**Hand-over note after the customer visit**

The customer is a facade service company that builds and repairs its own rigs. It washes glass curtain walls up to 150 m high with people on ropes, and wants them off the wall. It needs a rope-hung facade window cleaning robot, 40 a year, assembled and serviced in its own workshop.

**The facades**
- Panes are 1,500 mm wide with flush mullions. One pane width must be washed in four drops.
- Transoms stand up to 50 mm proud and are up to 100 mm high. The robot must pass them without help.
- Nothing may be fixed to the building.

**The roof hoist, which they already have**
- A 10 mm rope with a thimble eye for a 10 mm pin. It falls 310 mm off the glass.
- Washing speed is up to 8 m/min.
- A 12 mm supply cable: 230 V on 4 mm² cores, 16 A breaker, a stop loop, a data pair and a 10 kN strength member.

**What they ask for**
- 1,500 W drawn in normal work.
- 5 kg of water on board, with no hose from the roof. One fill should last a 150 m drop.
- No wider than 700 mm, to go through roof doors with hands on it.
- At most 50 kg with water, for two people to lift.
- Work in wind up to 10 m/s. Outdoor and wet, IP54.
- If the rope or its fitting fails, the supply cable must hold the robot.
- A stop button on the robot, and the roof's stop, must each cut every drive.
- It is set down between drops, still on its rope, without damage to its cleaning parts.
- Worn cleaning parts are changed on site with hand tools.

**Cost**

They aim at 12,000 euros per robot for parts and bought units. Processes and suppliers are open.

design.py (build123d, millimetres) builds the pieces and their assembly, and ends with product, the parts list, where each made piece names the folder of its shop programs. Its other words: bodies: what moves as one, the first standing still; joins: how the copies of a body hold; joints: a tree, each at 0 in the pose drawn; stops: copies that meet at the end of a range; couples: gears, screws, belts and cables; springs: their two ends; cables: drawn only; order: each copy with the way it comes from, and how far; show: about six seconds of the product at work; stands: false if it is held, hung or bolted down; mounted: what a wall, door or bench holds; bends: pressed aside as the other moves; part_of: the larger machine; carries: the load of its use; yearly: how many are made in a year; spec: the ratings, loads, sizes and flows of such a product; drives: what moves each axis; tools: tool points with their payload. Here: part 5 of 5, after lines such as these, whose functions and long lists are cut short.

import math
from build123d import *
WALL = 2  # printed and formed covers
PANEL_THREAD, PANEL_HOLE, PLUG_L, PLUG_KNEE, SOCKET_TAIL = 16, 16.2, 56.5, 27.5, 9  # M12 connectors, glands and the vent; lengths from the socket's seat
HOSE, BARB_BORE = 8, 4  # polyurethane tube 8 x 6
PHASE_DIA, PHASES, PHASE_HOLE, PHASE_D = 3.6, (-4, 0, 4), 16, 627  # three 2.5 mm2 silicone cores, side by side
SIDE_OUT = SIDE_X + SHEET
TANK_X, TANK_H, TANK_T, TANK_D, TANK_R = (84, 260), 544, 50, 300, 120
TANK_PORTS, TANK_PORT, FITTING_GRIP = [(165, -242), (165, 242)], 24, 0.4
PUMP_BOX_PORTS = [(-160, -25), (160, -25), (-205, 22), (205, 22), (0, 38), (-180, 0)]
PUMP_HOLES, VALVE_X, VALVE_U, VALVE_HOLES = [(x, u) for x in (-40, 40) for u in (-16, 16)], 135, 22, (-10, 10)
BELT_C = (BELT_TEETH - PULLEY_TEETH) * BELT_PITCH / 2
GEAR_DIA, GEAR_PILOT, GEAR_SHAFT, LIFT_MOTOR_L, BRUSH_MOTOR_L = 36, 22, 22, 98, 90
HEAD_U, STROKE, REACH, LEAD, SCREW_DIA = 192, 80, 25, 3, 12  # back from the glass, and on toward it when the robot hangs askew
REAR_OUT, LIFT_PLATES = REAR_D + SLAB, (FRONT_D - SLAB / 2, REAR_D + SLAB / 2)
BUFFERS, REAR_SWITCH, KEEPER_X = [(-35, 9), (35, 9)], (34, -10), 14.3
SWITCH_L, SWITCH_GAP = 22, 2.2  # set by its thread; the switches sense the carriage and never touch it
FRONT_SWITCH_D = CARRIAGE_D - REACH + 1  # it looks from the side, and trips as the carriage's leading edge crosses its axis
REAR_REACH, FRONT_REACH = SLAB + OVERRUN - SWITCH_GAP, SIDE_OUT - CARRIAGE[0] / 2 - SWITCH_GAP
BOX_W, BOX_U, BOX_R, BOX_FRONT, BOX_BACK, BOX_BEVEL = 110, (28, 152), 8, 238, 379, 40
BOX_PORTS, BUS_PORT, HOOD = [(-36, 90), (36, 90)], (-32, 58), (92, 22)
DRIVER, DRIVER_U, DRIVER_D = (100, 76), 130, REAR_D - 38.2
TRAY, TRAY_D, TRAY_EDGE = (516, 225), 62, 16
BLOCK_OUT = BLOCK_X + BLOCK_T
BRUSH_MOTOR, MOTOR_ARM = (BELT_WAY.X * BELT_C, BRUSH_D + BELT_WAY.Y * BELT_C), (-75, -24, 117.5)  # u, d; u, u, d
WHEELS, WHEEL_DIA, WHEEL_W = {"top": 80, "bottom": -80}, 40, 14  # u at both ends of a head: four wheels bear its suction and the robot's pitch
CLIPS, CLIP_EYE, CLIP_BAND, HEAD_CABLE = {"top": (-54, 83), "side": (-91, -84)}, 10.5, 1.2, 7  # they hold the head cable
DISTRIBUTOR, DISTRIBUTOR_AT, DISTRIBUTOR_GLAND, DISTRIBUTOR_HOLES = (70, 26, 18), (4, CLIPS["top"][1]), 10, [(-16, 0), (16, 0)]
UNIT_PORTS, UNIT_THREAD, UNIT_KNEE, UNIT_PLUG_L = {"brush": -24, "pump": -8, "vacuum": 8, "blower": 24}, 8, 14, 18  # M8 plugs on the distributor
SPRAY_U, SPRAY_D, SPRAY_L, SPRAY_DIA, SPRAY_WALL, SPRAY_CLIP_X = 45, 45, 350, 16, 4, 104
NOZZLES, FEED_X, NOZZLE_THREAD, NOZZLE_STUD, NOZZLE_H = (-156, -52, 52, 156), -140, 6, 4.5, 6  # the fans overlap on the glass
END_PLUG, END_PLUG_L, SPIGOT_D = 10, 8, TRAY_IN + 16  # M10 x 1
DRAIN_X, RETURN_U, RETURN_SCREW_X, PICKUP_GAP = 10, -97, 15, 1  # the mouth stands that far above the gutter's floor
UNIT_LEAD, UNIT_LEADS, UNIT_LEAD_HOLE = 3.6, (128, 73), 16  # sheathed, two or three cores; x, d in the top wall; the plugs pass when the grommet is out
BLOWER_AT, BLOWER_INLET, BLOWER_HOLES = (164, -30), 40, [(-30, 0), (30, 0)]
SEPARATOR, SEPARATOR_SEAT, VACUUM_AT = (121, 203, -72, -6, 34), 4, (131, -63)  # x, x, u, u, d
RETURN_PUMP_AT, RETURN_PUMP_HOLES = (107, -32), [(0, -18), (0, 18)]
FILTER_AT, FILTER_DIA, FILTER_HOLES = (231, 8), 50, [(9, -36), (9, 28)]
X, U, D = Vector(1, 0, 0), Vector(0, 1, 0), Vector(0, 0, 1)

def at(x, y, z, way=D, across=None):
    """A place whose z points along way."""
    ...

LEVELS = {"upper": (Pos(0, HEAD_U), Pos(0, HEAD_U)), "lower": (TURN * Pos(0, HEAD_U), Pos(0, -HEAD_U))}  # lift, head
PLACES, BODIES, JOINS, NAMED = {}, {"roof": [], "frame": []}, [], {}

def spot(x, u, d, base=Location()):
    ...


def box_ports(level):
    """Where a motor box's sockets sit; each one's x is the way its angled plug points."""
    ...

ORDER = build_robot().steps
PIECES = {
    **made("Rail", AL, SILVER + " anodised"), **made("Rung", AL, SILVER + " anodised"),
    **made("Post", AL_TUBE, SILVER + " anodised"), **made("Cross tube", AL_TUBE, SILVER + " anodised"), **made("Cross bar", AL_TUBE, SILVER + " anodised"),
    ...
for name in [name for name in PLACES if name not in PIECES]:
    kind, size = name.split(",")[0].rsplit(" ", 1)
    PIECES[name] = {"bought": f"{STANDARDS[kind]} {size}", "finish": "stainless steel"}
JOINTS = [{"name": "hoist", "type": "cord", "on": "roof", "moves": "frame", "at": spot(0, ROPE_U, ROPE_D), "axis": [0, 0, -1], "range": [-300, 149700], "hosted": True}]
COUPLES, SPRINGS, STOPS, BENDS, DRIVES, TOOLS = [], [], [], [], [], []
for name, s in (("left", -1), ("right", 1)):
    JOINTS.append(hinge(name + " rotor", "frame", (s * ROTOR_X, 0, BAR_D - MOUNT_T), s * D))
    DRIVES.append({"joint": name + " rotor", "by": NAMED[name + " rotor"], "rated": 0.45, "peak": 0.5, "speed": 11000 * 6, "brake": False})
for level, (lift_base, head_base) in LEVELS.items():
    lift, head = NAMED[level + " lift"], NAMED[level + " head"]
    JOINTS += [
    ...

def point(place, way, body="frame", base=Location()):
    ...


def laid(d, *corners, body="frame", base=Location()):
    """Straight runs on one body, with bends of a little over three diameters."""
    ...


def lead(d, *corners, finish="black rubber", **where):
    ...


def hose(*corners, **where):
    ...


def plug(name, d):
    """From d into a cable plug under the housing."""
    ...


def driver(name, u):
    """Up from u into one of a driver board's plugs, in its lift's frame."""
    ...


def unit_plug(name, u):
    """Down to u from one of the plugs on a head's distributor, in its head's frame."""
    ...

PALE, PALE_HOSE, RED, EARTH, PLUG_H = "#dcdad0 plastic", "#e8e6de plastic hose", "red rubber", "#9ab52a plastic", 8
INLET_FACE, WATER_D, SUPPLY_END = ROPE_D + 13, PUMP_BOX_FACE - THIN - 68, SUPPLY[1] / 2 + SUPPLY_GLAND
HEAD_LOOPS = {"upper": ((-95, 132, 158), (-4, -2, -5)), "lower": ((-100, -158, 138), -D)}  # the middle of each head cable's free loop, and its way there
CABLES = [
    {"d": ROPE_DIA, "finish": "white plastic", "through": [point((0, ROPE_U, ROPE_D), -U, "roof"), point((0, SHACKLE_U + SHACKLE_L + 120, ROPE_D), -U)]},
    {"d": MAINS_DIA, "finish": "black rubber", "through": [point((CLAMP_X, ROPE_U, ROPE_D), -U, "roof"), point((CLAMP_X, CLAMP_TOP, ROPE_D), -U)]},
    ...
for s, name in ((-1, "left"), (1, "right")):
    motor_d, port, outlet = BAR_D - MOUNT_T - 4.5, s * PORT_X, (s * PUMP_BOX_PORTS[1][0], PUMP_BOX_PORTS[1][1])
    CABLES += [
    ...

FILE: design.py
for level, (lift, head) in LEVELS.items():
    up, on_head, (limit_port, head_port) = level == "upper", dict(body=level + " head", base=head), BOX_PORTS
    s, tail_d, (pump_x, pump_u) = 1 if up else -1, BOX_FRONT + WALL + SOCKET_TAIL, RETURN_PUMP_AT
    (port_x, port_d), plug_d, clip_d = UNIT_LEADS, TRAY_D + DISTRIBUTOR[2] + UNIT_KNEE, TRAY_D + CLIP_BAND + HEAD_CABLE / 2
    (top_x, top_u), (side_x, side_u) = CLIPS.values()
    gland = (DISTRIBUTOR_AT[0] - DISTRIBUTOR[0] / 2 - DISTRIBUTOR_GLAND, top_u, clip_d)
    limit_end, head_end = (port * at(PLUG_L - PLUG_KNEE, 0, PLUG_KNEE, X) for port in box_ports(level))
    bus = [tuple((lift * Pos(*BUS_PORT, d)).position) for d in (BOX_BACK - WALL + PLUG_L, 489 if up else 455)]
    coil = [point((190 - 7.5 * k, 77 + 23 * math.sin(k * math.pi / 2), 91 - 23 * math.cos(k * math.pi / 2)), (-7.5, 36 * math.cos(k * math.pi / 2), 36 * math.sin(k * math.pi / 2)), **on_head) for k in range(1, 14)]
    filler = [(s * TANK_PORTS[1][0], u, TANK_D - 9) for u in (160, TANK_PORTS[1][1] - 26)]
    valve = [(-s * (VALVE_X + 23), VALVE_U, WATER_D), (-s * PUMP_BOX_PORTS[3][0], VALVE_U, WATER_D)]
    CABLES += [
        lead(6.5, *bus, *plug(level + " bus", 489)),
        lead(4, (*BUS_PORT, BOX_BACK - WALL - SOCKET_TAIL), (*BUS_PORT, DRIVER_D), *driver("bus", BUS_PORT[1]), base=lift),
        lead(4, (0, BELT_C - GEAR_DIA / 2, 262), (0, 46, 262), *driver("lift", 46), base=lift),
        lead(3, (*REAR_SWITCH, REAR_OUT + SWITCH_L - REAR_REACH), (*REAR_SWITCH, 370), (REAR_SWITCH[0], 40, 370), (39, 68, 370), *driver("rear limit", 68), base=lift),
        lead(3, (FRONT_REACH - SIDE_OUT - SWITCH_L, 0, FRONT_SWITCH_D), (-110, 0, FRONT_SWITCH_D), (-110, limit_port[1], limit_end.position.Z), limit_end.position, base=lift),
        lead(3, (*limit_port, tail_d), (*limit_port, 263), (-46, 44, 263), (-46, 44, 316), *driver("front limit", 100), base=lift),
        lead(4, (*head_port, tail_d), (*head_port, 263), (46, 44, 263), (46, 44, 316), (46, 74, 316), *driver("head", 90), base=lift),
        {"d": HEAD_CABLE, "finish": PALE, "through":  # the head cable, with a loop for the whole stroke
            [point(head_end.position, head_end.z_axis.direction, base=lift), point(*HEAD_LOOPS[level], **on_head)]
            + laid(HEAD_CABLE, *([(top_x - 8, top_u, clip_d)] if up else [(side_x, side_u - 6, clip_d), (side_x, top_u, clip_d)]), gland, **on_head)},
        lead(4, *unit_plug("brush", 48), (-87, 48, plug_d), (-87, *BRUSH_MOTOR), (BRUSH_MOTOR_L - BLOCK_OUT, *BRUSH_MOTOR), finish=PALE, **on_head),
        *[lead(UNIT_LEAD, *unit_plug(name, u), (60, u, plug_d), (92, u, port_d - 5), (port_x + x, u, port_d - 5), (port_x + x, 25, port_d), *ends, finish=PALE, **on_head) for name, u, x, ends in (
            ("pump", 45, PHASES[0], [(port_x + PHASES[0], 10, port_d), (pump_x + 12, pump_u + 30, port_d)]),
            ("vacuum", 49, PHASES[1], [(port_x, 5, port_d), (port_x - 4, -10, port_d), (port_x - 4, -46, port_d), (port_x - 1, VACUUM_AT[1] + 5.8, port_d)]),
            ("blower", 53, PHASES[2], [(port_x + PHASES[2], BLOWER_AT[1] + 16.5, port_d)]))],
        {"d": HOSE, "finish": PALE_HOSE, "through":  # valve to spray bar
            laid(HOSE, *valve, *([(-205, VALVE_U, 245), (-179, 140, 245)] if up else [(205, VALVE_U, 225), (100, 5, 225), (-125, -5, 225), (-125, -50, 225)]))
            + laid(HOSE, (FEED_X, SPRAY_U, SPIGOT_D + 15), (FEED_X, SPRAY_U, SPIGOT_D), **on_head)},
        hose((DRAIN_X, RETURN_U, SPIGOT_D), (DRAIN_X, RETURN_U, 113), (pump_x, -104, 78), (pump_x, pump_u - 44, 78), **on_head),
        hose((pump_x, pump_u + 44, 78), (pump_x, 44, 80), (165, 44, 91), (FILTER_AT[0] - 35, FILTER_AT[1] + 36, 91), **on_head),
        {"d": HOSE, "finish": PALE_HOSE, "through":  # filter to tank, coiled
            [point((FILTER_AT[0] - 20, FILTER_AT[1] + 69, 91), -X, **on_head)] + coil
            + (laid(HOSE, (135, 250, 235), (165, 160, 235), *filler) if up else laid(HOSE, (115, -95, 239), (115, -45, 239), (-100, -45, 239), (-165, 60, 262), *filler))},
    ]


def working(stage, hoist, upper, lower, seconds):
    move = {"hoist": hoist, "upper lift": upper, "lower lift": lower, "left rotor": 1080 * stage, "right rotor": 1080 * stage}
    for level in LEVELS:
        move |= {level + " brush": 360 * stage} | {f"{level} {side} {end} wheel": round(math.degrees(2 * hoist / WHEEL_DIA)) for side in ("left", "right") for end in WHEELS}
    return {"move": move, "seconds": seconds, "steady": True}


# One head always holds the glass and rolls on its wheels. The robot climbs the unwashed strip with wet lips, and washes it on the way down.
# Both ways the heads step over a transom in turn: the one that holds pushes the robot off by REACH, and the rotors ease to what keeps it square.
ROLL, UPPER_STEPS, LOWER_STEPS = (0, 0), (STROKE, -REACH), (-REACH, STROKE)
SHOW = [(-75, *UPPER_STEPS, 0.8), (-150, *ROLL, 0.8), (-225, *LOWER_STEPS, 0.8), (-300, *ROLL, 0.8),
        (-200, *ROLL, 1), (-150, *LOWER_STEPS, 0.8), (-100, *ROLL, 0.8), (-50, *UPPER_STEPS, 0.8), (0, *ROLL, 0.8)]
FLOWS = [{"of": "water", "bar": 3, "bore": 1, "in": spot(FEED_X, SPRAY_U, SPIGOT_D - 1, head), "out": spot(NOZZLES[-1], SPRAY_U, SPRAY_D - SPRAY_DIA / 2 - NOZZLE_H + 3, head)} for _, head in LEVELS.values()]
product = {
    "name": "Rope-hung facade window cleaning robot",
    "yearly": 40,
    "pieces": PIECES,
    "bodies": BODIES,
    "joins": JOINS,
    "joints": JOINTS,
    "stops": STOPS,
    "couples": COUPLES,
    "springs": SPRINGS,
    "bends": BENDS,
    "drives": DRIVES,
    "tools": TOOLS,
    "cables": CABLES,
    "order": ORDER,
    "show": [working(stage, *state) for stage, state in enumerate(SHOW, 1)],
    "carries": [{"on": ["Tank-1", "Tank-2"], "newtons": 50}],  # 5 kg of water
    "stands": False,
    "mounted": ["Rope-1", "Supply cable-1"],
    "part_of": "facade cleaning rig with a roof hoist",
    "spec": {"grams": 30000, "volts": 230, "watts": 1500, "ip": 54, "use": "outdoor, wet", "flows": FLOWS},
}
